## Background

We are an injection-moulding company with its own assembly hall. We supply garden machines to a large tool group, which sells them under several labels and reopens our price every year. The group wants a small robotic lawn mower for private gardens, to run unattended inside the boundary wire and dock that it already sells. First-time buyers will own it: they set it by hand, hose it down and pick it up by whatever they can grip.

## Goals

- Keep lawns of up to 500 m² short, working in 12 hours of daylight.
- Cut at least 160 mm wide, at 2,800 rpm.
- Offer at least four cutting heights, the lowest at most 25 mm and the highest at least 50 mm.
- Run for 1 hour on a charge at 18 V and an average draw of 40 W.
- Climb 30% slopes.
- Sense any obstacle that pushes on it with 20 N, from the front, back or side.
- Allow labels to differ in colour without new moulds.

## Constraints

- Volume: 30,000 a year. Cost aim: €150 ex works, packed without the dock.
- Size: at most 600 mm long, 400 mm wide and 250 mm high. Mass: at most 8 kg with battery.
- Outdoor use in sun and rain, sealed to IPX5.
- Safety to EN 50636-2-107, with a manual stop and with lift and tilt detection. The blades must stand still within 2 s.
- Blades: the common spare part, 35 × 18 × 0.6 mm, with a 6.3 mm hole 11.5 mm from one end.
- Dock: its tongue is 26 mm wide and 20 mm high, centred 109 mm above the ground, with a contact on each side. It supplies 20.5 V at 1.1 A.
- Our moulds take at most three side slides each, and we have no paint line.

---

## What the lawn asks

At the 8 kg limit on a 30% slope, with rolling resistance taken as 0.09 of the weight, the mower needs 78.5 N × (0.287 + 0.086) = 29 N. On wheels of 95 mm radius that is 1.4 N m each.

At 0.33 m/s a 180 mm cut covers 214 m² an hour. A charge of 2.5 Ah takes 2.5 / 1.1 = 2.3 h, so 12 hours hold about 3.5 runs, or 750 m² of track. That is 1.5 times the lawn each day, before turns and the way to the dock. Random tracks then miss about e^−1.5 = 22% in a day, and 1% after three.

## Four choices that set the layout

| Choice | Taken | Rejected | Why it loses |
|---|---|---|---|
| Running gear | Two driven rear wheels, one caster | Four driven wheels | Two more gearmotors add 2 × 0.71 kg and save a caster of under 0.3 kg: over 8 kg |
| Obstacle sensing | Whole shell floats | Sprung front bumper | Blind to the back and sides |
| Cutting height | Motor and cutter move together | Fixed motor, sliding shaft | Needs a seal that both turns and slides among clippings |
| Height drive | Dial and cam | Motor and encoder | Adds a drive, against the €150 aim |

The sealed chassis is a tub with a lid. Its deck looks up through the shell, so the stop button and dial do not move when the shell is pushed. The gearmotors lie end to end on the axle with 32 mm between their backs. The battery sits behind them, the cutter ahead at y −155, and the caster under the nose.

## Wheels that climb

Each 120:1 gearmotor gives 2.5 N m rated and 4.5 N m peak, against the 1.4 N m needed. At 4,000 / 120 = 33 rpm it drives at 0.33 m/s.

The wheel's middle plane is 37 mm outside the outer bearing, and the bearings are 10 mm apart. With the whole 80 N on one wheel, the outer 6001 carries 80 × 47 / 10 = 376 N, far below its static rating of over 2 kN. The 12 mm shaft sees 80 × 37 / 170 mm³ = 17 MPa. A steel hub takes the shaft's hexagon, because polypropylene would creep there.

## A cutter that yields to the ground

Three blades pivot at 66 mm radius. Their corners reach √(89.5² + 9²) = 90 mm, so the cut is 180 mm wide. Each 2.5 g blade pulls 0.0025 × 293² × 0.072 = 15 to 16 N. The motor drives the disc directly with 0.15 N m, which is 44 W.

The motor sits in a cylindrical cup that slides in the tub's sleeve. Two lugs rest on a cam with five steps of 10 mm, from 20 to 60 mm. Lifting about 9 N up the 33° ramp takes some 0.3 N m at the dial, or 9 N at its rim. A ramp this steep would run back, so each step has an 8° flat and a sprung notch.

A hump under the guard's rim pushes up 96 mm off the axis. At the lowest step only 33.5 mm of the cup is in the sleeve, so it slides only while friction stays below 33.5 / (2 × 96) = 0.17. The lands are therefore parallel and greased, and a bellows keeps dirt out.

## A shell that feels, and a button that stops

Four rubber mounts carry the shell. Its rear posts run in slotted brackets on the lid, so it slides 6 mm fore and aft and swings 0.8° each way. Rubber buffers then meet stops. Magnets over linear Hall sensors read the movement. I estimate 8 to 9 N/mm for the mounts together, so 15 N moves the shell about 1.8 mm fore or aft.

Two springs of 0.64 N/mm hold the stop button up with 16 N, rising to 21 N after its 4 mm stroke. Each stem carries a magnet that holds a Hall switch closed, so a lost magnet or wire also stops the mower. The latch brakes all motors at once and opens the motor switch 3 s later, so the supply lasts through the braking.

The caster's stem drops 10 mm when the nose is lifted and takes its magnet away from a third switch.

## Materials and processes at 30,000 a year

| Pieces | Material | Process and what it asks |
|---|---|---|
| Skirt, hood, surround, tail panel, bumper, lid, deck cover, dial, stop button, charging socket | ASA | Moulded; withstands sun, colour in the resin |
| Tub, motor cup, guard, battery cover, mount feet, bellows ring | PP-GF30 | Moulded; stiff, little seen |
| Drive flanges, cutter disc, caster fork, mount posts | PA6-GF30 | Moulded; stronger at screws and pins |
| Rims, caps, caster halves; tyres | PP; TPE | Moulded, tyre over rim |
| Cam, spindle, caster bush | Acetal | Moulded; sliding faces |
| Lens; display window | PC | Moulded; die-cut |
| Wheel hubs | Stainless | Sintered; no undercuts |
| Cutter hub | 6061-T6 | Turned; true bore |
| Blades; detent; contacts | 420; 301; phosphor bronze | Stamped; blades hardened and ground |
| Stems, caster axle, blade screws; stop springs | 304 | Cold headed; coiled |
| Bellows, shell mounts; buffers | EPDM | Moulded; cut from tube |
| Lid seal; gasket and pad; keypad | Silicone; foam; PET | Moulded; die-cut; hot formed |
| Five boards | FR4 | Surface mounted |

Without a paint line, each colour needs its own piece, so a label changes the hood's resin and no mould. The skirt uses all three slides, for the charging port and the forward edges of the two arches; its other holes follow the mould's opening. Tub walls are 3 mm. The 3 mm lid cord lies in a 2.3 mm groove and is squeezed by 23%.

Gearmotors, cutter motor, battery pack, bearings, shaft seals, O-rings, magnets and standard screws are bought.

## Leads that must move

The cutter's leads loop above the motor for 42 mm of travel, and a fork on the sleeve keeps them from the dial's arms. The charging lead runs in clips on one side of the cutter, the sensor lead on the other. Headlight and rain leads plug into sealed M8 sockets on the lid, with slack for the shell.

## Building it and opening it again

1. Fit cam and detent in the tub. Lower in the cup with motor and hub, then fit bellows, guard and disc from below.
2. Fit the gearmotors from the sides, then caster, main board and charging socket.
3. Close the built-up lid with sixteen screws.
4. Add mounts, battery and wheels.
5. Plug in the shell's leads and screw the shell to its mounts from below.

Blades come off with one screw each, the battery cover with four. The shell needs four hole plugs and four long screws removed, and its two leads unplugged.

## Check against the brief

Three changes named below are not yet in the model: it still has the 2.5 Ah cells and the narrow bracket slots, and it lacks the tail's lift sensor and the room for its posts to rise.

- **Lawn of 500 m²:** 750 m² of track a day; even coverage to be tested.
- **Cutting width and speed:** met; the blades sweep 180 mm at 2,800 rpm, and the guard's comb lets grass in over 174 mm.
- **Cutting height:** met, 20 to 60 mm in five steps. At the top step the head can rise only 2 mm over a hump.
- **Run time:** just missed. Less some 0.4 V in the charging diode, the dock's 20.5 V brings the five cells to 4.0 V each, about 85% full: 0.85 × 45 / 40 = 0.96 h at 40 W with a new pack. Cells of 3 Ah in the same size must replace them, for 0.85 × 54 / 40 = 1.1 h at a higher price. Heavy grass at the cutter's rated 44 W shortens it.
- **30% slope:** torque met. The tyres need a grip of about 0.56 with some 70% of the weight on them; wet grass to be tested.
- **Obstacles at 20 N:** missed for a sideways push near the rear posts, about which the shell swings; elsewhere to be tested. Before release the brackets' slots must widen so that the tail's Hall sensors feel such a push too, and the 20 N push must be tried all round; the play has to be worked out, with the room beside the wheels. After tripping, about 4 mm of float remains, or 13 ms at full speed, so a hard obstacle still meets the buffers.
- **Label colours:** met.
- **Size and mass:** met, 530 × 360 × 221 mm and 7.2 kg.
- **IPX5, sun and EN 50636-2-107:** to be tested, with access to the blades from below, and with a lift at the tail alone, which leaves the caster loaded and only the tilt sensor to notice. No release until the shell's tail has a lift sensor of its own and its posts have room to rise under the brackets; how far has to be worked out. At 0.15 N m of braking, about 0.0003 kg m² stops in 0.6 s of the 2 s allowed.
- **Lifting by the shell:** to be tested at the rubber mounts, and at the lid's brackets, which catch the rear posts after 0.25 mm. The stop button offers a grip too: 7.2 kg would hang on its two pressed-in stems, whose hold has to be worked out.
- **Spare blades:** met; the 35 × 18 × 0.6 mm blade turns with its 6.3 mm hole on a 6 mm shoulder.
- **Dock:** met in width and height; the funnel catches the tongue 11 mm off sideways and 7 mm in height. The contacts lie 43 mm behind the nose, and the brief gives no length for the tongue: the group must confirm that it reaches.
- **Three slides, no paint:** met; the skirt and the tub need three each, the tub for its two drive collars and the charging socket's bosses, and no piece needs more.
- **€150:** not costed. One caster, the hand dial, and PP-GF30 where little shows serve it.

The head's sliding friction is the weakest point. I would test it first, at the lowest step with old grease. If it passes 0.17 there, the cup needs a longer guide.

design.py (build123d, millimetres) builds the pieces and their assembly, and ends with product, the parts list, where each made piece names the folder of its shop programs. Its other words: bodies: what moves as one, the first standing still; joins: how the copies of a body hold; joints: a tree, each at 0 in the pose drawn; holds_by: the pair that keeps a setting, or hand, or load; lifted: off the floor for this move; stops: copies that meet at the end of a range; couples: gears, screws, belts and cables; followers: pushed along until they touch; rolls: how it runs on the floor; springs: their two ends; cables: drawn only; order: each copy with the way it comes from, and how far; show: about six seconds of the product at work; along: threaded on before the wire is fixed; bends: pressed aside as the other moves; yearly: how many are made in a year; spec: the ratings, loads, sizes and flows of such a product; turn: leaves its place by turning; drives: what moves each axis; unit: two parts of one bought reducer or screw. Part 1 of 4:

FILE: design.py
import functools
import math

from build123d import *

# The nose points to -y, the mower's left is +x, and the origin is on the ground under the rear axle.

# ---------------------------------------------------------------- shell: character lines
# Control points of the left half, one for each station from the middle of the nose to the middle of the tail.
HEM_Z = 51
HEM = [(0, -378), (37, -376), (73, -368), (108, -350), (139, -323), (163, -288), (176, -250), (180, -212), (180, -178), (180, -150), (180, -128),
       (179, -100), (177, -62), (174, -12), (168, 40), (160, 80), (151, 113), (139, 141), (98, 152), (52, 154), (0, 155)]
BELT = [(0, -377, 67), (37, -375, 67), (73, -367, 68), (107, -349, 68), (138, -322, 69), (162, -287, 70), (175, -250, 71), (179, -212, 71), (179, -176, 71),
        (179, -148, 84), (174, -131, 125), (166, -107, 171), (160, -66, 202), (157, -12, 211), (154, 40, 200), (150, 78, 173), (144, 111, 158),
        (134, 137, 168), (96, 148, 150), (50, 151, 146), (0, 151, 146)]
WAIST = [(0, -372, 79), (36, -370, 79), (71, -362, 80), (104, -344, 81), (134, -318, 82), (157, -284, 83), (170, -248, 84), (174, -211, 85), (174, -177, 85),
         (171, -152, 98), (161, -135, 131), (146, -113, 172), (132, -68, 201), (123, -12, 209), (117, 40, 207), (110, 76, 199), (103, 103, 187),
         (87, 116, 184), (60, 122, 182), (30, 123, 182), (0, 123, 182)]
KNEE = [(0, -364, 142), (34, -362, 142), (67, -354, 141), (97, -337, 142), (125, -312, 143), (146, -280, 145), (159, -245, 148), (162, -210, 150), (161, -180, 153),
        (156, -157, 160), (146, -137, 171), (132, -110, 189), (118, -66, 205), (108, -12, 211), (102, 34, 210), (96, 64, 209), (88, 86, 204),
        (72, 96, 203), (50, 99, 203), (25, 100, 203), (0, 100, 203)]
RIDGE = 2  # the station at which the bonnet's scoop ends in a ridge
SCOOP_SIDE = 0.16  # stations that the scoop's flank takes
SCOOP = [(0, -280, 178.5), (76, -272, 177.5)]  # its middle and its corner at the sill
SILL = [(88, -254, 188), (91, -243, 190), (93, -230, 192), (94, -215, 193), (95, -198, 194), (95, -180, 196), (95, -163, 197), (92, -146, 199), (82, -126, 201),
        (70, -100, 204), (68, -60, 207), (66, -16, 210), (63, 8, 212), (58, 21, 212), (50, 27, 212), (40, 30, 212), (28, 31, 212), (14, 31, 212), (0, 31, 212)]
SHOULDER, CROWN = 16, 0.05  # reach of the shoulder's round; bulge of the roof over its width
SKIRT_WALL, RECESS, HOOD_WALL, HOOD_PROUD = 3.5, 1.6, 2.8, 1.45
HOOD_APEX, TAIL_APEX, SEAM_GAP = (0, -150, 30), (0, 135, 60), 0.8  # a panel's edges all lean away from its apex
HOOD_SEAM = [(0, -351, 149), (28, -351, 147), (44, -352, 144), (48, -354, 142), (56, -357, 134), (64, -359, 125), (71, -357, 123), (98, -339, 123), (126, -312, 125),
             (145, -286, 129), (151, -277, 131), (153, -273, 128), (163, -252, 113), (166, -245, 109), (168, -236, 110), (170, -208, 113), (169, -182, 116),
             (168, -174, 118), (165, -168, 126), (158, -154, 142), (148, -140, 163), (131, -113, 184), (120, -70, 201), (114, -15, 209), (110, 35, 209),
             (105, 58, 208), (94, 70, 207), (70, 76, 208), (58, 78, 209), (52, 73, 209), (47, 65, 210), (40, 64, 210), (0, 64, 210)]
# The tongue rises out of the tail's skin into the hood's notch; the tail panel lies in the slope behind it
TONGUE, TONGUE_ROOT, TONGUE_TILT, TONGUE_LEAN = [(43, 67), (49, 77), (55, 86), (57, 120)], (0, 94, 201), 8, 12
TAIL_PANEL = [(0, 127, 177), (40, 126, 177), (62, 125, 177), (69, 124, 177), (78, 127, 173), (96, 135, 164), (102, 141, 158), (94, 143, 154), (50, 146, 152), (0, 147, 152)]
TAIL_PROUD, TAIL_END, HOOD_HALF = 0.6, 146.4, 169.2  # the panels end in small flats that take their gates
ARCH = [(-96, HEM_Z - 1), (-104, 76), (-107, 104), (-101, 136), (-78, 170), (-45, 193), (-5, 201), (33, 194), (72, 170), (96, 158), (114, 155), (135, 156), (165, 152)]
APRON, APRON_Y = [(0, 137), (45, 137), (80, 140), (110, 149), (136, 162)], 120  # x, z of the tail's lower edge, behind this y
NOSE_PORT = [(23, 88), (37, 120), (28, 129)]  # x, z of its left corners
VENTS = [[(-165, 142), (-201, 138), (-199, 120), (-179, 123)], [(-206, 137), (-230, 135), (-222, 118), (-204, 120)], [(-235, 134), (-263, 132), (-245, 117), (-227, 118)]]
VENT_BEVEL = (1.6, 35)  # depth and angle

# Surround: outlines on a plane that falls toward the nose
TOP_Z, TOP_SLOPE, SURROUND_WALL, SURROUND_DEPTH = 211.5, 0.066, 2.2, 21
SURROUND_EDGE = [(2, 0), (0.6, 0.6), (0, 2)]  # depth and inset of its blended top edge
SURROUND_TOP = [(0, -288), (40, -288), (74, -281), (92, -260), (96, -235), (98, -195), (100, -160), (99, -148), (90, -129), (79, -109), (76, -97), (75, -50), (72, 0), (68, 27), (52, 36), (0, 38)]
SURROUND_FOOT = [(0, -295), (42, -295), (80, -288), (96, -263), (99, -236), (101, -195), (103, -160), (102, -147), (93, -128), (82, -108), (79, -96), (78, -50), (75, 1), (71, 29), (53, 39), (0, 41)]
WELL_TOP = [(0, -239), (30, -239), (56, -238), (72, -228), (76, -208), (77, -185), (78, -160), (78, -150), (72, -133), (66, -116), (64, -104), (63, -50), (61, 0), (58, 21), (44, 28), (0, 29)]
WELL = [(0, -223), (25, -223), (44, -222), (55, -215), (58, -200), (58, -182), (58, -160), (58, -150), (58, -133), (57, -116), (57, -104), (56, -50), (55, 0), (52, 16), (40, 22), (0, 23)]
WELL_BEVEL, WELL_Z = 5, 187
HATCH_BACK, HATCH_PITCH, HATCH_WIDTH, HATCH_DEPTH, HATCH_MARGIN, HATCH_BORDER = -197, 10.5, 2, 0.7, 7, 1.2
PLAQUE = [(50, -268), (48, -252)]
LENS_HALF, LENS_Z = 74.5, (177.5, 185)
TRAY_GAP, TRAY_WALL, TRAY_RELIEF = 0.6, 3, 2.5  # the skirt's sunken ledge under the surround
TRAY_WELL = [(x, y - TRAY_RELIEF) for x, y in WELL[:4]] + WELL[4:]  # the front of its opening stays clear of the deck's cover while the buffers give
SURROUND_SCREWS = [(85, -226), (89, -170), (68, -45)]
SHROUD_D, SHROUD_Z = 11.2, 170  # hangs beside the deck, round each rear one
LIGHT_Z, LIGHT_Y, LIGHT_SCREW_X, LIGHT_SIZE = 180.5, -266, 48, (132, 20)  # top of the light board
HOOD_SCREWS = [(103, -316, 137), (132, -200, 158), (98, -60, 190), (82, 48, 193)]  # foot of each boss
TAIL_SCREWS = [(58, 133, 157)]
RAIN_PINS = [(7, 84, 204)]  # 4 under the top of each electrode
LIGHT_LEAD, LIGHT_LEAD_HOLE, TRAY_DRAIN = (30, -245), 18, (22, -287)  # the hole passes the lead's angled plug

# Rear bumper: a band along its foot, and a border up each wing, stand round a sunken panel
BUMPER = [(0, 30), (100, 30), (130, 50), (130, 70), (130, 100), (129, 120), (126, 133), (117, 144), (98, 149), (70, 151.5), (35, 153), (0, 153)]  # its plan at the foot
BUMPER_FOOT, BUMPER_TOP, BUMPER_ARM_TOP, BUMPER_WALL, BUMPER_FLARE = 82, 144, 164, 2.8, 1.8
BUMPER_LEDGE, BUMPER_SUNK, BUMPER_FLANGE = (98, 102), 4.5, 16
BUMPER_WING = [(148, BUMPER_FOOT - 1), (136, 89), (129, 98), (107, 149), (77, 150), (74, BUMPER_ARM_TOP + 1)]  # y, z of its front edge
BUMPER_BORDER = {132: [(144, 85), (134, 103), (115, 146), (106, 172)], 108: [(139, 85), (138, 115), (132, 154), (123, 180)]}  # y, z of the border's bevel, where it passes each x
BUMPER_SHOULDER = [(84, BUMPER_TOP), (108, 152), (122, BUMPER_ARM_TOP)]  # x, z where its top climbs under the fenders
BUMPER_SCREWS, BUMPER_GUSSET = [(36, 139.8, BUMPER_TOP), (120.5, 83, BUMPER_ARM_TOP)], [(137, 143), (147, 127), (147, 143)]
BUMPER_RELIEF = [(44, 132), (50, 136.5)]  # x, y where the flange steps back, clear of the lid's corners

# ---------------------------------------------------------------- screws and bosses
PILOT, PILOT_SMALL, CLEAR, CLEAR_SMALL, BOSS, BOSS_SMALL = 2.8, 2.3, 4, 3.3, 7.6, 6.4  # for thread-forming screws of 3.5 and 2.9
DRAFT, SPOT_FACE = 1.5, 0.5
BOARD = 1.6

# ---------------------------------------------------------------- wheels and their drives
WHEEL_R, WHEEL_X, WHEEL_WIDTH = 95, 170, 34
TREAD_R, RIM_R, RIM_WALL, LUGS, LUG_ROOT, LUG_TIP = 85, 81, 2.8, 24, 5, 2.6
CAP_R, CAP_RING_R, CAP_WALL, CAP_POCKET, CAP_SKIRT, CAP_BEAD, CAP_BEAD_ARC = 77.9, 68, 2.2, 5, 11, 0.7, 20
SPOKES, SPOKE_ROOT, SPOKE_TIP, STAR_R, SPOKE_ANGLE = 5, 7.5, 3.3, 22, 87
CAP_WINDOW = [(28, 6), (28, -2), (36, -7), (55, 14), (52, 22)]
WEB_Z, WHEEL_HUB, WHEEL_HUB_PLAY, WHEEL_HUB_FLANGE, WHEEL_WASHER = -11, 19, 0.08, (24, 2), (5.3, 25, 1.5)  # the rim is moulded round a hexagonal steel hub
WHEEL_SHAFT, WHEEL_HEXAGON = 12, 10  # runs in 6001 bearings and ends in a hexagon
GEAR_D, GEAR_LENGTH, GEAR_PCD, GEAR_RATIO, MOTOR_LENGTH = 42, 50, 33, 120, 54  # size 42 planetary gearmotor
FLANGE_X, FLANGE_SIZE, FLANGE_THICK, FLANGE_HOLES = 120, 56, 4, 43
FLANGE_RING, MOTOR_RING = (48, 2), (38.5, 1.5)  # O-rings toward the tub, and on the face of each gearbox and of the cutter motor
SHAFT_SHOULDER, SHAFT_OUT, SHAFT_TAP = WHEEL_X - WHEEL_WIDTH - FLANGE_X, WHEEL_X + WEB_Z - 0.5 - FLANGE_X, 15

TUB = [(55, -328), (80, -300), (80, -232), (110, -205), (110, 48), (80, 64), (80, 130), (54, 130), (34, 124)]
TUB_CORNER, WALL, FLOOR_Z, RIM_Z, RIM_WIDTH, RIM_THICK, INSIDE_R = 14, 3, 88, 135, 4.5, 5, 1.5
SEAL_CORD, GROOVE_WIDTH, GROOVE_DEPTH = 3, 3.8, 2.3
SEAL_LINE = (RIM_WIDTH - WALL) / 2
LID_SCREWS = [(53, -336.5), (89, -246), (119, -190), (119, -118), (119, -46), (119, 36), (89, 117), (20, 132)]
DRIVE_BAY, DRIVE_FLOOR_Z = 33, 64
SIDE_GUARD = (-40, -130, 50)  # from y, to y, lower edge
BATTERY, BATTERY_Y, BAY, BAY_Z, BAY_TOP = (96, 70, 24), 79, (97, 71), 74, 104
BAY_SCREWS = [(57, 50), (57, 108)]
GASKET, GASKET_ROOM, COVER_WALL, PAD = 3, 2, 2.6, 12
COVER, COVER_FOOT, COVER_RIM_Z, HEEL_Y = (157, 36, 128.5), (150, 36.3, 125), 79, 110  # width, front and back of the cover's pan at its rim and foot; the tub's wall comes down to it behind HEEL_Y
BATTERY_PLUG, BATTERY_PLUG_Y = (16, 9, 12), BATTERY_Y - 22
GASKET_OUTSIDE, GASKET_INSIDE = (BAY[0] + 8.6, BAY[1] + 8.6, 4), (BAY[0] - 0.4, BAY[1] - 0.4, 1)
MAIN_BOARD, MAIN_Y, MAIN_Z, MAIN_HOLES = (170, 72), -63, 103, (158, 46)
MAIN_HOLE_Y = -70
LID_Z, DECK_Z, DECK, DECK_Y, DECK_LEAN = 148, 182, (98, 228), -100, 15
# The deck's cover: a frame with a bevelled basin round keypad and dial, and a band that hangs over the lid's hump
DECK_COVER, DECK_COVER_Y, DECK_COVER_CORNER, DECK_COVER_Z, DECK_COVER_WALL, DECK_COVER_ROUND = (114, 256), -94, 24, (174, 184.5), 2.4, 3
BASIN, BASIN_Y, BASIN_CORNER, BASIN_BEVEL = (90, 166), -131, 14, (0.9, 3.5)  # its front lies beyond the hump, and drains it; step and run of its bevel
DECK_SEAM, DECK_NOTCH, DECK_RIBS = (6, 1.2, 0.6), [(-5, 179), (-4, 176.5), (0, 176.5), (1, 179)], (-180, -100, -20)  # y, width and depth; y, z
KEYPAD, KEYPAD_Y, KEYPAD_CORNER, WINDOW_CORNER, FOIL, KEY_HOLE = (84, 58), -77, 5, 1.5, 0.3, 14
KEY, KEY_BEAD, KEY_ROOM = (14.4, 16, 3), (0.8, 0.6), 9.7  # each key is outlined by an embossed bead (crest and height); the foil bends down onto a switch of 9.5 under it
KEY_RELIEF, KEY_RELIEF_DEPTH = (78, 18, 3), 0.5  # the foil spans the row of keys freely, and is bonded only round it
DISPLAY_BOARD, DISPLAY_Y, DISPLAY_Z, DISPLAY_HOLES = (88, 86), -63, DECK_Z - FOIL - KEY_ROOM, (76, 74)
DISPLAY_WINDOW, DISPLAY_WINDOW_Y, KEYS, KEY_PITCH, KEY_Y = (44, 18), -86, 4, 18, -60
PANE, PANE_THICK = (50, 24, 3), 1
FRONT_BOARD, FRONT_Y, FRONT_Z, FRONT_HOLES = (120, 54), -288, 138, (108, 30)
TAIL_BOARD, TAIL_Y, TAIL_HOLES, TAIL_HOLE_Y = (56, 70), 31.2, (44, 28), 44  # hangs at the height of the front board
LID_SOCKETS, LID_SOCKET, LID_VENT = [(45, -238), (40, 78)], 8, (-50, 90)  # M8 x 0.5 panel sockets for the light's and the rain lead
LEAD, LEAD_PLUG_Z, LEAD_FENCE_X, LEAD_CLIPS = 4, 13, 97, [(88, -172, 110), (96, -120, 114), (-68, -200, 106), (-70, -165, 108)]
PORT_Z, PORT_SCREW_X, PORT_Y, PORT_DEPTH, PORT_THROAT, PORT_MOUTH, PORT_FACE = 109, 43, -336, 13.5, (27, 26), (49, 34), (66, 38.4)
PORT_NECK, PORT_BACK, PORT_WALL = -2, -7.5, 2.2  # where the funnel meets the throat, and where that ends
CONTACT_THICK, CONTACT_WIDTH, TERMINAL_THICK = 0.4, 10, 0.6
CHARGE_WIRE, GROMMET, GROMMET_HOLE = 2, (PORT_SCREW_X, -317), 6

# Shell mounts: the rear ones stand behind the wheels
MOUNTS = [(108, 92), (108, -277)]
MOUNT_Z, MOUNT_HEIGHT, MOUNT_D, MOUNT_WALL = 100, 25, 36, 1.6
MOUNT_RIBS, MOUNT_RIB_Z, MOUNT_RIB_PITCH, MOUNT_RIB_R, MOUNT_RIB_STEP = 5, 8.6, 3.8, 18.5, 0.6
FOOT_Z, FOOT_REACH, FOOT_HOLES, FOOT_WALL, FOOT_EYE = 77, 38, 22, 2.6, 27
MOUNT_BARB, MOUNT_NECK, MOUNT_BORE, MOUNT_WASHER, MOUNT_SEAT = 1.5, 7, 22.2, (4.3, 15, 1.2), 121.5  # a steel washer is moulded into each boot
MOUNT_POST, MOUNT_POST_RIB, POST_HEAD, POST_HEAD_Z, POST_WALL = 7.4, (5.4, 1.6), 23, 138, 2.2  # a slim ribbed post stands in each boot; reach and thickness of its ribs
JOURNAL, POST_SEAT, BOSS_WINGS = 12, 147, (9.5, 7)  # one screw clamps washer and post to a winged boss of the skirt
# The journals of the rear posts run in slotted brackets of the lid, between the post's head and the boss's wings; the left slot guides, and the right one is wider
GUIDE_Z, GUIDE_PLAY, GUIDE_FREE, GUIDE_HALF, GUIDE_CHEEK = 150, 0.25, 1, (11, 18.5), 2.6
# The shell slides and swings on them, until the rubber buffers on its two magnet posts meet stops on the lid
FLOAT, FLOAT_SWING, PIVOT = 6, 0.8, (0, MOUNTS[0][1], GUIDE_Z)
BUMP_MAGNET, TAIL_MAGNET, POST_D, POST_GUSSET, BUFFER = (0, -270, 153), (0, 58, 153), 14.6, 15, (13.5, 26, 6)
MAGNET, HALL_OFFSET = (10, 5), 7  # two linear Hall sensors lie under each post, this far ahead of it and to its sides

# Stop button and height dial
STOP_TRAVEL, STOP_WALL, STOP_HALF, STOP_EDGE = 4, 2, 22.3, 2.5
STOP_Z = DECK_COVER_Z[1] + STOP_TRAVEL
STOP_TOP, STOP_BACK, STOP_HEEL = [(-38.5, 220.6), (13, 216)], 14, 7  # y, z of its sloping top; its back at the foot, and the round between them
STOP_FRONT = [(-40, STOP_Z), (-35.8, 212), (-38.5, 217.4)]  # y, z of the foot, the neck and the lip
STOP_WING, STOP_WING_Y = [(38.5, STOP_Z), (38.3, 193.5), (20, 213)], -33.5  # x, z of its edge; its back
STOP_FLARE = (28, 10, 213)  # the facet behind each wing: x at its foot, y and z of its two points
STOP_SLOTS, STOP_SLOT_PITCH, STOP_SLOT, STOP_SLOT_TOP, WING_POCKETS, WING_POCKET = 7, 5.45, 3.2, 217.2, 3, (20.7, 5.3, 3.3)  # first x, pitch and width
STEM_X, STEM_Y, STEM_D, STEM_FOOT, STEM_SEAT, STEM_END = 12, -12, 8, 137.3, 198, 208.5  # greased steel stems, guided over 43 mm
STEM_BUSH, STEM_GLAND, STOP_SWITCH_Y = (10, 5.5, 15, 1), (11.3, 2.6), STEM_Y + 10.5  # the gland squeezes its O-ring by a sixth
SHIM = (9, 15, 0.5)  # DIN 988
DIAL_D, DIAL_Z, DIAL_HEIGHT, DIAL_FLUTES, DIAL_WALL, SCALE_R = 66, 183.5, 20, 40, 2.4, 41
STEPS, STEP_RISE, STEP_ANGLE, DWELL = 5, 10, 30, 8
DIAL_SWING, HEAD_SET, HEAD_FLOAT = STEP_ANGLE * (STEPS - 1) / 2, STEP_RISE * (STEPS - 1) / 2, 2

# ---------------------------------------------------------------- cutting head, at the middle step
CUT_Y, CUT_Z = -155, 40
# The blade is the common 35 x 18 spare part on an M4 shoulder screw; its corners sweep the cutting width of 180
BLADE, BLADE_EYE, BLADE_HOLE, BLADE_R, BLADES, BLADE_BEVEL = (35, 18, 0.6), 11.5, 6.3, 66, 3, 20
SHOULDER_D, SHOULDER_LENGTH = 6, 1.2
DISC_D, DISC_WALL, DISC_SEAT = 155, 2.8, 52.5
HUB_D, HUB_PCD, HUB_FLANGE, HUB_NECK, HUB_HEIGHT, HUB_PILOT, HUB_SPIGOT, HUB_SET_Z = 36, 26, 6, 18, 13.5, 14, 2.5, 10
CUTTER_D, CUTTER_LENGTH, CUTTER_SHAFT, CUTTER_SHOULDER, CUTTER_PCD = 50, 58, 8, 10, 30
CUP_R, CUP_Z, CUP_TOP, CUP_WALL, CUP_LUG, CUP_SCREW_R = 34, 68, 145, 2.6, 6, 28.9
LAND_WIDTH, LAND_PLAY, LANDS = 4, 0.12, [30 + 60 * k for k in range(6)]  # the cup is a true cylinder, and runs on six parallel lands in the sleeve
GUARD_R, GUARD_Z, GUARD_LIP, GUARD_FOOT, GUARD_WALL, GUARD_SPIGOT = 96, FLOOR_Z - HEAD_SET - HEAD_FLOAT, CUT_Z + 5, CUT_Z - 5, 2.8, 6
GUARD_MOUTH, GUARD_SLOTS = 47, [(52, 61), (66, 75), (79, 87)]  # the grass enters between these x
SLEEVE_R, SLEEVE_FOOT, SLEEVE_TOP, POCKET_R, POCKET_Z, CUFF = 37.4, 91.5, 164, 50.5, 104, 6
SLEEVE_BORE, LEAD_FORK, LEAD_FORK_TOP = 69.8, [(149, 154), (168.5, 173.5)], 177  # the fork holds the cutter's leads between the sweeps of the spindle's arms
BELLOWS_R, BELLOWS_FOLDS, BELLOWS_WALL, BELLOWS_FLANGE, BELLOWS_LIP, BELLOWS_RING = SLEEVE_R - 0.25, 4, 2, 2.5, (1, 2), 3
CAM_R, CAM_WALL, CAM_FLANGE_R, CAM_FLANGE, CAM_POST, CAM_TOP = 41, 3.2, 49, 3.5, 77, 168
CAM_Z, RAMP_Z = POCKET_Z + WALL, CUP_TOP - 7
DETENT_R, DETENT_ARM, DETENT_WIDTH, DETENT_THICK, DETENT_LIFT, NOTCH = 45.5, 32, 6, 0.6, 3.5, 2.2
SPINDLE_D, SPINDLE_FLAT, SPINDLE_ARM = 16, 6.2, 3
CAM_POSTS, CAM_POINT = {0: 5, 180: 7}, 3.5  # pointed, and unlike in width, so that the spindle finds them and fits one way only

# ---------------------------------------------------------------- caster
CASTER_Y, CASTER_TRAIL, CASTER_D, CASTER_WIDTH, CASTER_EDGE, CASTER_DROP = -310, 20, 70, 54, 15, 10
FORK_WALL, FORK_TOP, FORK_BOSS_TOP, FORK_PLAY = 3.5, 77, 82, 0.8
CASTER_PIN, PIN_HEAD = 8, (13, 2.4)
CLIP_GROOVE, CLIP_D, CLIP, CLIP_MOUTH = 7, 10, 0.8, 130  # a crescent ring of type H for an 8 mm shaft holds each pin; its mouth in degrees
BUSH_D, BUSH_Z, BUSH_TOP, BUSH_SCREW_X, TOWER_TOP = 15, FORK_BOSS_TOP + 1.6, 112, 41, 133
STEM_TOP, BUSH_WAIST = BUSH_TOP + CASTER_DROP + 4, (BUSH_Z + BUSH_TOP) / 2

# Sockets, in each board's own coordinates
MAIN_PLUGS = {"battery": (0, 28), "left": (42, 29), "right": (-42, 29), "cutter": (-60, -29), "cutter halls": (-35, -29), "charge": (-14, -29), "display": (20, -29), "front": (52, -29),
              "rain": (70, 29), "tail": (-66, 29)}
DISPLAY_PLUG, FRONT_PLUGS, TAIL_PLUG, LIGHT_PADS, PLUG_HEIGHT = (-25, 26), {"main": (30, 19), "light": (-30, 19)}, (0, -1), (30, 5), 9


# ---------------------------------------------------------------- sketches and plain bodies
def both(half):
    """The left half's points and their mirror images, once round."""
    return [*half, *((-p[0], *p[1:]) for p in reversed(half) if p[0])]


def grid(width, length, y=0.0):
    return [(sx * width / 2, y + sy * length / 2) for sx, sy in ((1, -1), (1, 1), (-1, 1), (-1, -1))]


def polar(radius, angle):
    return radius * math.cos(math.radians(angle)), radius * math.sin(math.radians(angle))


def lean(height, angle=DRAFT):
    return abs(height) * math.tan(math.radians(angle))


def contour(points, radius=0.0, grow=0.0, z=0.0):
    """The anticlockwise polygon at height z with round corners, grown all round."""
    corners, arcs = [Vector(*p, z) for p in points], []
    for a, b, c in zip([corners[-1], *corners], corners, [*corners[1:], corners[0]]):
        into, out = (b - a).normalized(), (c - b).normalized()
        n, m = Vector(into.Y, -into.X), Vector(out.Y, -out.X)
        mitre, turn = (n + m) / (1 + n.dot(m)), math.copysign(1, into.cross(out).Z)
        r = max(radius + turn * grow, 0.4) * turn if radius else 0
        centre = b + mitre * (grow - r)
        arcs.append([centre + way * r for way in (n, mitre.normalized(), m)])
    edges = []
    for arc, following in zip(arcs, [*arcs[1:], arcs[0]]):
        if radius:
            edges.append(Edge.make_three_point_arc(*arc))
        edges.append(Edge.make_line(arc[2], following[0]))
    return Wire(edges)


def ruled(*wires):
    """The body with straight sides through these outlines; fair curves are joined span to span."""
    if wires[0].edges()[0].geom_type == GeomType.BEZIER:
        return sewn([*(face for a, b in zip(wires, wires[1:]) for face in strip(a.edges(), b.edges())), Face(wires[0]), Face(wires[-1])])
    return Solid.make_loft(wires, True)


def block(points, radius, z0, z1, grow=0.0, draft=DRAFT):
    """A drafted extrusion that has the grown outline at z0 and narrows toward z1."""
    return ruled(contour(points, radius, grow, z0), contour(points, radius, grow - lean(z1 - z0, draft), z1))


def eased(body, z, radius=INSIDE_R):
    """The body with its edges at this height rounded."""
    return body.fillet(radius, [e for e in body.edges() if abs(e.center().Z - z) < 0.01])


def section(*points):
    """A half section through the axis, from (radius, z), or (radius, z, round) at a rounded corner."""
    face = Face(Wire.make_polygon([(p[0], 0, p[1]) for p in points]))
    for r, z, size in (p for p in points if len(p) == 3):
        face = face.fillet_2d(size, [face.vertices().sort_by_distance((r, 0, z))[0]])
    return face


def peg(d, z0, z1, draft=0.5):
    """A round boss or hole, d across at z0, that narrows toward z1."""
    return Solid.revolve(section((0, z0), (d / 2, z0), (d / 2 - lean(z1 - z0, draft), z1), (0, z1)), 360, Axis.Z)


def rod(d, z0, z1):
    return peg(d, z0, z1, 0)


def fin(a, b, thick, z0, z1, draft=0.5):
    """A rib from a to b, with its root at z0."""
    side = (Vector(b) - Vector(a)).normalized().cross(Vector(0, 0, thick / 2))
    return block([tuple(Vector(p) + side * s)[:2] for p, s in ((a, 1), (b, 1), (b, -1), (a, -1))], 0, z0, z1, draft=draft)


def across(points, x0, x1, radius=0.0):
    """A side profile (y, z), extruded from x0 to x1."""
    return Solid.extrude(Plane.YZ.offset(x0) * Face(contour(points, radius)), (x1 - x0, 0, 0))


def at(points, shape):
    return [Pos(*p) * shape for p in points]


def within(limit, shapes):
    """What lies of these shapes inside the limit."""
    return Compound(shapes).intersect(limit).solids()


def pair(shape):
    return [shape, shape.mirror(Plane.YZ)]


FORWARD = Plane.XZ  # x across, y up, z toward the nose
CUT = Mode.SUBTRACT


# ---------------------------------------------------------------- the shell's skin
def blend(four, t):
    """A point of the cubic B-spline span that four control points give."""
    weights = ((1 - t) ** 3, 3 * t ** 3 - 6 * t * t + 4, -3 * t ** 3 + 3 * t * t + 3 * t + 1, t ** 3)
    return sum((Vector(p) * (w / 6) for p, w in zip(four, weights)), Vector())


def station(half, u):
    """The point at station u of the closed, symmetric line with these control points."""
    ring, k = both(half), math.floor(u)
    return blend([ring[(k + i) % len(ring)] for i in (-1, 0, 1, 2)], u - k)


def loop(points):
    """The closed fair curve with these control points."""
    corners, spans = [Vector(p) for p in points], []
    for k in range(len(corners)):
        a, b, c, d = (corners[(k + i) % len(corners)] for i in (-1, 0, 1, 2))
        spans.append(Edge.make_bezier((a + b * 4 + c) / 6, (b * 2 + c) / 3, (b + c * 2) / 3, (b + c * 4 + d) / 6))
    return Wire(spans)


def sill(u):
    """Where the roof meets the surround: across the scoop, up its flank, and along the side."""
    valley = RIDGE - SCOOP_SIDE
    if u <= valley:
        t, (middle, corner) = u / valley, map(Vector, SCOOP)
        return middle + (corner - middle) * t * t + Vector(corner.X * (t - t * t), 0, 0)
    if u <= RIDGE:
        return Vector(SCOOP[-1]) + (Vector(SILL[0]) - Vector(SCOOP[-1])) * ((u - valley) / SCOOP_SIDE)
    line = [Vector(SILL[0]) * 2 - Vector(SILL[1]), *SILL, *both(SILL)[len(SILL):len(SILL) + 2]]
    k = math.floor(u - RIDGE)
    return blend(line[k:k + 4], u - RIDGE - k)


def rib(u):
    """The skin's points at station u, from the hem over belt, waist and shoulder to the sill."""
    hem, waist, knee, top = station(HEM, u) + Vector(0, 0, HEM_Z), station(WAIST, u), station(KNEE, u), sill(u)
    down, roof = waist - knee, top - knee
    soft = lambda run: run * (SHOULDER / math.hypot(run.length, 2.2 * SHOULDER))
    bulge = Vector(0, 0, CROWN * roof.length * min(roof.Z / 30, 1))
    net = [waist, knee + (down + soft(down)) / 2, knee + soft(down), knee, knee + soft(roof + bulge * 2.5), knee + roof * 0.62 + bulge, top]
    net = [net[0] * 2 - net[1], *net, net[-1] * 2 - net[-2]]
    return [hem, station(BELT, u), *(blend(net[k:k + 4], t) for k in range(6) for t in (0, 0.5)), top]


@functools.cache
def ribs():
    """Stations round the left half, each with its points and the way into the wall at each."""
    valley, out = RIDGE - SCOOP_SIDE, {}
    for u in [valley * k / 4 for k in range(4)] + [valley, RIDGE - SCOOP_SIDE / 2] + [k / 2 for k in range(2 * RIDGE, 2 * len(HEM) - 1)]:
        points, ways = rib(u), []
        before, after = rib(max(u - 0.02, 0)), rib(min(u + 0.02, len(HEM) - 1))
        for k, p in enumerate(points):
            along = (after[k] - before[k]).normalized() if 0 < u < len(HEM) - 1 else Vector(1 if u == 0 else -1, 0, 0)
            normals = [(b - a).cross(along).normalized() for a, b in zip(points[max(k - 1, 0):k + 1], points[max(k - 1, 0) + 1:k + 2])]
            way = (normals[0] + normals[-1]) / (1 + normals[0].dot(normals[-1]))
            ways.append(Vector(way.X, way.Y, 0).normalized() if k == 0 else way)
        out[u] = (points, ways)
    return out


def ring(k, depth):
    """Line k of the skin, all round, at this depth in the wall: the scoop, its flanks, and an edge for each two stations."""
    left = [points[k] + ways[k] * depth for points, ways in ribs().values()]
    right = [Vector(-p.X, p.Y, p.Z) for p in left]
    side = left[6:] + right[-2:5:-1]
    slopes = [(side[1] * 4 - side[0] * 3 - side[2]) / 2, *((b - a) / 2 for a, b in zip(side, side[2:])), (side[-1] * 3 - side[-2] * 4 + side[-3]) / 2]
    spline = lambda points, ends=None: Edge.make_spline(points, ends, parameters=list(range(len(points))), scale=False)
    return [spline(right[4:0:-1] + left[:5]), spline(left[4:7]), *(spline(side[i:i + 5], slopes[i:i + 5:4]) for i in range(0, len(side) - 1, 4)), spline(right[6:3:-1])]


def strip(one, other):
    return [Face.make_surface_from_curves(a, b) for a, b in zip(one, other)]


def sewn(faces):
    return Solid(Shell(faces)).fix()


@functools.cache
def skin(depth):
    """Hem, faces and sill of the shell at this depth: band, chamfer and fenders are ruled, the dome is lofted."""
    rings = [ring(k, depth) for k in range(len(rib(0)))]
    dome = Shell.make_loft([Wire(r) for r in rings[2:]]).faces()
    return rings[0], [*strip(*rings[0:2]), *strip(*rings[1:3]), *dome], rings[-1]


def layer(outer, inner):
    """The shell's wall between two depths."""
    (hem_a, faces_a, sill_a), (hem_b, faces_b, sill_b) = skin(outer), skin(inner)
    return sewn([*faces_a, *faces_b, *strip(hem_a, hem_b), *strip(sill_a, sill_b)])


@functools.cache
def shell_body(depth):
    """All that lies under the skin at this depth, closed over the sill by a hip roof."""
    hem, faces, top = skin(depth)
    hip = [e.transform_geometry(Matrix([[0.5, 0, 0, 0], [0, 0.8, 0, -25], [0, 0, 0, TOP_Z + 15]])) for e in top]
    return sewn([*faces, Face(Wire(hem)), *strip(top, hip), Face(Wire(hip))])


def panel_zone(seam, apex, lift=0.0):
    """The cone from the apex through a panel's seam, which trims the panel and its recess."""
    apex = Vector(apex)
    rays = [station(seam, k / 2) - apex for k in range(2 * len(both(seam)))]
    rays = [(b * 8 - a - c) / 6 for a, b, c in zip([rays[-1], *rays], rays, [*rays[1:], rays[0]])]
    return ruled(*(loop([apex + p * (high / p.Z) + (0, 0, lift) for p in rays]) for high in (40, TOP_Z + 15 - apex.Z)))


def top_z(y, depth=0.0):
    return TOP_Z + TOP_SLOPE * y - depth


def outline(half, depth, grow=0.0, level=None):
    """One of the surround's outlines, so far below its top (or flat on a level) and grown by so much."""
    points = [Vector(p) for p in both(half)]
    out = [p + (b - a).cross(Vector(0, 0, 1)).normalized() * grow for a, p, b in zip([points[-1], *points], points, [*points[1:], points[0]])]
    return loop([(p.X, p.Y, level or top_z(p.Y, depth)) for p in out])


def between(a, b, t):
    return [(p[0] + (q[0] - p[0]) * t, p[1] + (q[1] - p[1]) * t) for p, q in zip(a, b)]


def surround_body(grow, top, bottom):
    """The surround's drafted outside, between two depths."""
    return ruled(*(outline(between(SURROUND_TOP, SURROUND_FOOT, d / SURROUND_DEPTH), d, grow) for d in (bottom, top)))


def arch_cutter():
    """Both wheel arches, and the raised hem of the tail with its apron."""
    edge = Edge.make_spline([(-200, y, z) for y, z in ARCH])
    rest = Wire.make_polygon([edge @ 1, (-200, ARCH[-1][0], 20), (-200, ARCH[0][0], 20), edge @ 0], close=False)
    hem = Edge.make_spline([(x, APRON_Y, z) for x, z in [*both(APRON)[len(APRON):], *APRON]])
    apron = Face(Wire([hem, Edge.make_line(hem @ 1, hem @ 0)]))
    return (Solid.extrude(Face(Wire([edge, *rest.edges()])), (400, 0, 0)) - Solid.extrude(apron, (0, 60, 0))).solids()[0]


def tongue_body(depth):
    """All that lies under the tongue's skin at this depth: the tail's own skin, tilted up about the tongue's root."""
    raised = shell_body(depth).rotate(Axis(TONGUE_ROOT, (1, 0, 0)), -TONGUE_TILT)
    return raised & block(both(TONGUE), 6, TOP_Z + 6, TOP_Z - 22, -0.75 * depth - 1, -TONGUE_LEAN)


def port_cutter(grow=0.0):
    return FORWARD * block(both(NOSE_PORT), 4, 380, 350, grow + 0.6, 2)


def vent_cutters():
    """The three vents of the left side; their edges flare outward, and are bevelled toward the hood's face."""
    depth, angle = VENT_BEVEL
    cutters = []
    for vent in VENTS:
        points = vent if Face(Wire.make_polygon(vent)).normal_at().Z > 0 else vent[::-1]
        a, b, c = (shell_body(-HOOD_PROUD).find_intersection_points(Axis((200, y, z), (-1, 0, 0)))[0][0] for y, z in between(points, [*points[1:], points[0]], 0.25)[:3])
        normal = (b - a).cross(c - a)
        on_face = Matrix([[-normal.Y / normal.X, -normal.Z / normal.X, 1, a.dot(normal) / normal.X], [1, 0, 0, 0], [0, 1, 0, 0]])
        rings = [contour(points, 1.5, grow, x).transform_geometry(on_face) for grow, x in ((-0.8, -8), (-0.5, -depth), (lean(depth + 1.2, angle) - 0.5, 1.2))]
        cutters.append(ruled(*rings, Plane.YZ * contour(points, 1.5, lean(depth + 1.2, angle) - 0.1, 181)))
    return cutters


def lens_window(grow=0.0):
    return FORWARD * block(grid(2 * LENS_HALF, LENS_Z[1] - LENS_Z[0], sum(LENS_Z) / 2), 0.8, 300, 262, grow + 0.2, 0.5)


def tray_z(y):
    """Where a screw head seats under the tray."""
    return math.floor(top_z(y, SURROUND_DEPTH + TRAY_WALL) - 0.5)


def well(grow, top, bottom):
    return ruled(outline(TRAY_WELL, bottom, grow), outline(TRAY_WELL, top, grow + lean(bottom - top)))


def tray_body(grow, sink, top=-6):
    """The room in the tray, grown and deepened."""
    return ruled(outline(SURROUND_FOOT, SURROUND_DEPTH + sink, TRAY_GAP + grow), outline(SURROUND_FOOT, top, TRAY_GAP + grow + lean(SURROUND_DEPTH - top)))


@functools.cache
def make_skirt():
    under, under_tongue, panel_screws = shell_body(SKIRT_WALL - 1), tongue_body(SKIRT_WALL - 1), both(HOOD_SCREWS + TAIL_SCREWS)
    with BuildPart() as skirt:
        add(layer(0, SKIRT_WALL))
        add(arch_cutter(), mode=CUT)
        # sunken tray for the surround, open over the control deck
        add(within(under, [tray_body(TRAY_WALL, TRAY_WALL) - tray_body(-1, -1, -9)]))
        add(tray_body(0, 0, -9), mode=CUT)
        add(well(6, SURROUND_DEPTH - 1, SURROUND_DEPTH + 5), mode=CUT)
        # seats for the hood and the tail panel
        for seam, apex in ((HOOD_SEAM, HOOD_APEX), (TAIL_PANEL, TAIL_APEX)):
            add(layer(-2, RECESS) & panel_zone(seam, apex), mode=CUT)
        add(tongue_body(0) - shell_body(SKIRT_WALL - 0.5))
        add(tongue_body(SKIRT_WALL), mode=CUT)
        # charging port, with a return along its sill and cheeks
        cheeks = block(grid(2 * NOSE_PORT[1][0] - 4, 60, -360), 0, NOSE_PORT[1][1] - 2, NOSE_PORT[0][1] - 5)
        add(port_cutter(2.4) & cheeks & layer(SKIRT_WALL - 1, SKIRT_WALL + 3))
        add(port_cutter(), mode=CUT)
        # winged bosses for the mounts' posts, cups for the panels' bosses, and bosses for the bumper
        wings = [fin(a, b, 1.6, GUIDE_Z + WALL + GUIDE_PLAY, 215, -0.5) for a, b in (((-BOSS_WINGS[0], 0), (BOSS_WINGS[0], 0)), ((0, -BOSS_WINGS[1]), (0, BOSS_WINGS[1])))]
        add(within(under, at(both(MOUNTS), peg(BOSS, POST_SEAT + 0.8, 215, -0.5) + peg(BOSS, POST_SEAT + 0.8, POST_SEAT, 30) + wings)))
        add(within(shell_body(SKIRT_WALL + 0.7), at(both(MOUNTS), peg(PILOT, POST_SEAT, POST_SEAT + 20))), mode=CUT)
        add(within(under, at(panel_screws, peg(BOSS + 5, -2.4, 28, -1))))
        add(at(panel_screws, peg(BOSS + 0.8, 0, 30, -1)) + at(panel_screws, rod(CLEAR, -3, 1)), mode=CUT)
        add(within(under, at(both(BUMPER_SCREWS), peg(BOSS, 0, 40, -0.5))))
        add(within(shell_body(SKIRT_WALL + 0.5), at(both(BUMPER_SCREWS), peg(PILOT, -1, 30))), mode=CUT)
        # holders of the rain electrodes
        add(within(under_tongue, at(both(RAIN_PINS), peg(BOSS_SMALL, -4, 8, -1))))
        add(at(both(RAIN_PINS), peg(3.15, -4, 10, -0.7)), mode=CUT)
        # in the tray: screw seats, the light's lead and the drains
        seats = [(x, y, tray_z(y)) for x, y in both(SURROUND_SCREWS)]
        add(at(seats, peg(BOSS + 1, 2.6, 0)))
        x, y = SURROUND_SCREWS[-1]
        add(pair(Pos(x, y) * (peg(SHROUD_D, SHROUD_Z, tray_z(y) + 1.5, -0.6) - peg(BOSS + 0.4, SHROUD_Z, tray_z(y), 0.8))))
        add([*at(seats, rod(CLEAR, -1, 6)), Pos(LIGHT_LEAD) * rod(LIGHT_LEAD_HOLE, 165, 185), *at(both([TRAY_DRAIN]), rod(8, 165, 174))], mode=CUT)
        # gusseted posts for the two magnets and their buffers, under the tray and under the roof
        for place, high, cored in ((BUMP_MAGNET, tray_z(BUMP_MAGNET[1]) + 2 - BUMP_MAGNET[2], 16.5), (TAIL_MAGNET, 64, 53)):
            gusset = [(-POST_D / 2 + 1, BUFFER[2] + 3), (POST_D / 2 - 1, BUFFER[2] + 3), *((way * POST_GUSSET, z) for way, z in ((1, high / 2 + 6), (1, high - 0.4), (-1, high - 0.4), (-1, high / 2 + 6)))]
            web = across(gusset, -3, 3) & fin((0, -POST_GUSSET), (0, POST_GUSSET), 1.8, 0, high, -0.5)
            post = Pos(place) * (peg(POST_D, 0, high, -0.6) + web)
            add([*within(under, [post]), *(within(under_tongue, [post]) if place == TAIL_MAGNET else [])])
            add(Pos(place) * (rod(MAGNET[0] + 0.2, 0, MAGNET[1]) + peg(MAGNET[0] - 0.4, 0, cored)), mode=CUT)
    return skirt.part


def panel_bosses(screws):
    """A panel's screw bosses, and their holes, which are cored up to the wall."""
    return within(shell_body(0), at(both(screws), peg(BOSS, 0, 28, -0.6))), within(shell_body(0.5), at(both(screws), peg(PILOT, 0, 28, 0.6)))

@functools.cache
def make_hood():
    with BuildPart() as hood:
        add(layer(-HOOD_PROUD, HOOD_WALL - HOOD_PROUD))
        add(surround_body(0.5, -6, SURROUND_DEPTH + 6), mode=CUT)
        add(panel_zone(HOOD_SEAM, HOOD_APEX, SEAM_GAP), mode=Mode.INTERSECT)
        add(pair(across(grid(100, 60, 120), HOOD_HALF, 180).moved(Pos(0, -200))), mode=CUT)
        for vent in vent_cutters():
            add(pair(vent), mode=CUT)
        bosses, holes = panel_bosses(HOOD_SCREWS)
        add(bosses)
        add(holes, mode=CUT)
    return hood.part


@functools.cache
def make_tail_panel():
    with BuildPart() as panel:
        add(layer(-TAIL_PROUD, HOOD_WALL - HOOD_PROUD))
        add(panel_zone(TAIL_PANEL, TAIL_APEX, SEAM_GAP), mode=Mode.INTERSECT)
        split(bisect_by=Plane.XZ.offset(-TAIL_END))
        bosses, holes = panel_bosses(TAIL_SCREWS)
        add(bosses)
        add(holes, mode=CUT)
    return panel.part


def on_slope(body, depth):
    """The body's edges that lie so far below the surround's top."""
    return [e for e in body.edges() if abs(e.center().Z - top_z(e.center().Y, depth)) < 0.01]


def well_funnel(grow, drop, foot, top):
    """The bevelled opening of the surround, which runs down beside the deck."""
    return ruled(outline(WELL, 0, grow - 0.5, foot), outline(WELL, WELL_BEVEL + drop, grow), outline(WELL_TOP, drop, grow), outline(WELL_TOP, top, grow + lean(drop - top, 10)))


def surround_room():
    """The surround's hollow, rounded under its top."""
    room = surround_body(-SURROUND_WALL, SURROUND_WALL, SURROUND_DEPTH + 1)
    return room.fillet(SURROUND_WALL / 2, on_slope(room, SURROUND_WALL))


@functools.cache
def make_surround():
    tilt, drop = Plane((0, 0, TOP_Z), (1, 0, 0), (0, -TOP_SLOPE, 1)), SURROUND_WALL - 0.4
    funnel = well_funnel(SURROUND_WALL, drop, WELL_Z, 1)
    with BuildPart() as surround:
        add(ruled(*(outline(between(SURROUND_TOP, SURROUND_FOOT, d / SURROUND_DEPTH), d, -inset) for d, inset in ((SURROUND_DEPTH, 0), *SURROUND_EDGE))))
        add(surround_room(), mode=CUT)
        add(funnel.fillet(SURROUND_WALL / 2, on_slope(funnel, WELL_BEVEL + drop)))
        fillet(surround.edges(Select.NEW), SURROUND_WALL / 2)
        add(well_funnel(0, 0, WELL_Z - 1, -3), mode=CUT)
        # hatched field round a raised plaque
        field = ruled(*(outline(SURROUND_TOP, d, -HATCH_MARGIN) for d in (HATCH_DEPTH, -1))) - ruled(*(outline(WELL_TOP, d, 2) for d in (2, -2)))
        field &= block([(-110, -300), (110, -300), (110, HATCH_BACK), (-110, HATCH_BACK)], 0, 180, 215, draft=0)
        field -= block(both(PLAQUE), 0, 180, 215, 1, 0)
        add(within(field, [fin((k * HATCH_PITCH - 60, -185), (k * HATCH_PITCH + 60, -305), HATCH_WIDTH, 215, 180, 0) for k in range(-14, 15)]), mode=CUT)
        border = ruled(*(outline(SURROUND_TOP, d, HATCH_BORDER / 2 - HATCH_MARGIN) for d in (HATCH_DEPTH + 0.1, -1))) - ruled(*(outline(SURROUND_TOP, d, -HATCH_BORDER / 2 - HATCH_MARGIN) for d in (2, -2)))
        add(border & block([(-110, -300), (110, -300), (110, HATCH_BACK + 1), (-110, HATCH_BACK + 1)], 0, 180, 215, draft=0), mode=CUT)
        add(tilt * block([(x, y * math.hypot(1, TOP_SLOPE)) for x, y in both(PLAQUE)], 0.8, -0.5, 0.7, draft=10))
        add(lens_window(), mode=CUT)
        # bosses for the tray's screws and the light board
        for x, y in both(SURROUND_SCREWS):
            add(Pos(x, y) * peg(BOSS, top_z(y, SURROUND_DEPTH + 1), top_z(y, 1.6), -0.5) & surround_body(-0.8, 1, SURROUND_DEPTH))
            add(Pos(x, y) * peg(PILOT, top_z(y, SURROUND_DEPTH + 1), top_z(y, 4)), mode=CUT)
        posts = both([(LIGHT_SCREW_X, LIGHT_Y)])
        add(at(posts, peg(BOSS_SMALL, LIGHT_Z, top_z(LIGHT_Y, 1.4), -0.5)))
        add(at(posts, peg(PILOT_SMALL, LIGHT_Z, top_z(LIGHT_Y, 2.6))), mode=CUT)
    return surround.part


@functools.cache
def make_lens():
    with BuildPart() as lens:
        add(surround_body(-0.2, 2, SURROUND_DEPTH - 0.5) - surround_body(-SURROUND_WALL - 1, 1, SURROUND_DEPTH))
        add(lens_window(-0.15), mode=Mode.INTERSECT)
        # flange behind the surround's wall
        add((surround_body(-SURROUND_WALL - 0.05, 3, SURROUND_DEPTH - 0.3) - surround_body(-SURROUND_WALL - 1.5, 2, SURROUND_DEPTH + 1)) & lens_window(1.6))
    return lens.part


def bumper_line(grow, z):
    return outline(BUMPER, 0, grow - lean(z - BUMPER_FOOT, BUMPER_FLARE), z)


def bumper_body(depth, foot, top):
    """All that lies behind the bumper's face at this depth: the sunken panel, the band with its ledge, and the bevelled border of each wing."""
    crest, root = (z - 0.4 * depth for z in BUMPER_LEDGE)
    panel = ruled(*(bumper_line(way * BUMPER_SUNK - depth, z) for way, z in ((1, foot - 1), (1, 2 * crest - root), (-1, root), (-1, top + 1))))
    sides = [Plane.YZ.offset(x) * contour([(y - 1.2 * depth, z - 0.9 * depth) for y, z in [(0, line[0][1]), *line, (0, line[-1][1])]]) for x, line in BUMPER_BORDER.items()]
    return ruled(bumper_line(-depth, foot), bumper_line(-depth, top)) & (panel + pair(ruled(*sides)))


def wing_cutter():
    return across([(0, BUMPER_FOOT - 1), *BUMPER_WING, (0, BUMPER_ARM_TOP + 1)], -170, 170)


def shoulder_cutter():
    return FORWARD * block(both([*BUMPER_SHOULDER, (BUMPER_SHOULDER[-1][0], BUMPER_ARM_TOP + 1)]), 0, -180, -100, draft=0)


@functools.cache
def make_bumper():
    (rear_x, _, _), (side_x, side_y, _), end_x = *BUMPER_SCREWS, BUMPER_SHOULDER[0][0]
    with BuildPart() as bumper:
        add(bumper_body(0, BUMPER_FOOT, BUMPER_ARM_TOP))
        add(bumper_body(BUMPER_WALL, BUMPER_FOOT - 1, BUMPER_ARM_TOP + 1), mode=CUT)
        # flange with gussets at the back, and a lug on each arm
        inside = ruled(*(bumper_line(-BUMPER_SUNK - 1, z) for z in BUMPER_LEDGE[1:] + (BUMPER_TOP,)))
        plan = both([*BUMPER_RELIEF, (end_x, BUMPER_RELIEF[-1][1]), (end_x, 180)])
        flange = block(plan, 0, BUMPER_TOP, BUMPER_TOP - BUMPER_WALL) - ruled(bumper_line(-BUMPER_FLANGE, BUMPER_TOP), bumper_line(0.2 - BUMPER_FLANGE, BUMPER_TOP - BUMPER_WALL))
        gussets = [fin((x, 128), (x, 153), 1.9, BUMPER_TOP - 1.5, 127) & across(BUMPER_GUSSET, -60, 60) for x, _ in both([(rear_x + way * 6.5, 0) for way in (1, -1)])]
        add(within(inside, [flange, *gussets]))
        add(pair(Pos(side_x + 0.7, side_y) * block(grid(11.4, 11), 2, BUMPER_ARM_TOP, BUMPER_ARM_TOP - BUMPER_WALL)))
        add([wing_cutter(), shoulder_cutter()], mode=CUT)
        add(at(both(BUMPER_SCREWS), rod(CLEAR, -4, 1) + rod(BOSS - 0.6, -BUMPER_WALL, SPOT_FACE - BUMPER_WALL)), mode=CUT)
    return bumper.part


def tub_body(grow, floor):
    """The tub's drafted body with its drive bay, grown sideways, from a raised floor; the corners that are hollow in the tub are rounded."""
    top, low, deep = RIM_Z + (floor > 0), FLOOR_Z + floor, DRIVE_FLOOR_Z + floor
    main = block(both(TUB), TUB_CORNER, top, low, grow + lean(top - RIM_Z))
    bay = block(both(TUB), TUB_CORNER, low + WALL, deep, grow - lean(RIM_Z - low - WALL)) & block(grid(260, 2 * DRIVE_BAY), 0, low + WALL, deep, grow + lean(WALL, 3), 3)
    if floor:
        return eased(main, low) + bay.fillet(INSIDE_R, [e for e in bay.edges() if e.center().Z < low])
    body = main + bay
    return body.fillet(INSIDE_R, [e for e in body.edges() if abs(e.center().Z - low) < 0.01 and abs(e.center().X) < 1 and abs(e.center().Y) < DRIVE_BAY + 1])


def band(middle, width, z0, z1, draft=DRAFT):
    """A strip that runs round the rim, so far outside the tub's outline."""
    return block(both(TUB), TUB_CORNER, z0, z1, middle + width / 2, draft) - block(both(TUB), TUB_CORNER, z0, z1, middle - width / 2, -draft)


def ear(x, y, z0, z1):
    """The lug for a lid screw, tied back to the rim."""
    corners = [Vector(p) for p in both(TUB)]
    foot = min((Edge.make_line(a, b).closest_points(Vertex(x, y, 0))[0] for a, b in zip(corners, corners[1:] + corners)), key=lambda p: (p - Vector(x, y)).length)
    out = (Vector(x, y) - foot).normalized()
    return Pos(x, y) * Rot(Z=math.degrees(math.atan2(out.Y, out.X))) * block([(-6.5, -5), (4.6, -5), (4.6, 5), (-6.5, 5)], 2, z0, z1)


AXLE = Plane((0, 0, WHEEL_R), (0, 1, 0), (1, 0, 0))  # z runs out along the left axle
FOOT_SCREWS = both([(x - FOOT_REACH, y + way * FOOT_HOLES / 2) for x, y in MOUNTS for way in (1, -1)])
BUSH_SCREWS = both([(BUSH_SCREW_X, CASTER_Y + 14)])
MAIN_SCREWS = grid(*MAIN_HOLES, MAIN_HOLE_Y) + grid(0, MAIN_HOLES[1], MAIN_HOLE_Y)[:2]
DETENT_SCREW, DETENT_PEG = (DETENT_ARM, CUT_Y - DETENT_R), (DETENT_ARM + 8, CUT_Y - DETENT_R)
DETENT_Z = CAM_Z + CAM_FLANGE + DETENT_LIFT
CAM_STOP = DIAL_SWING + 6.7  # the stop ribs' angle to each side of the cam's tab
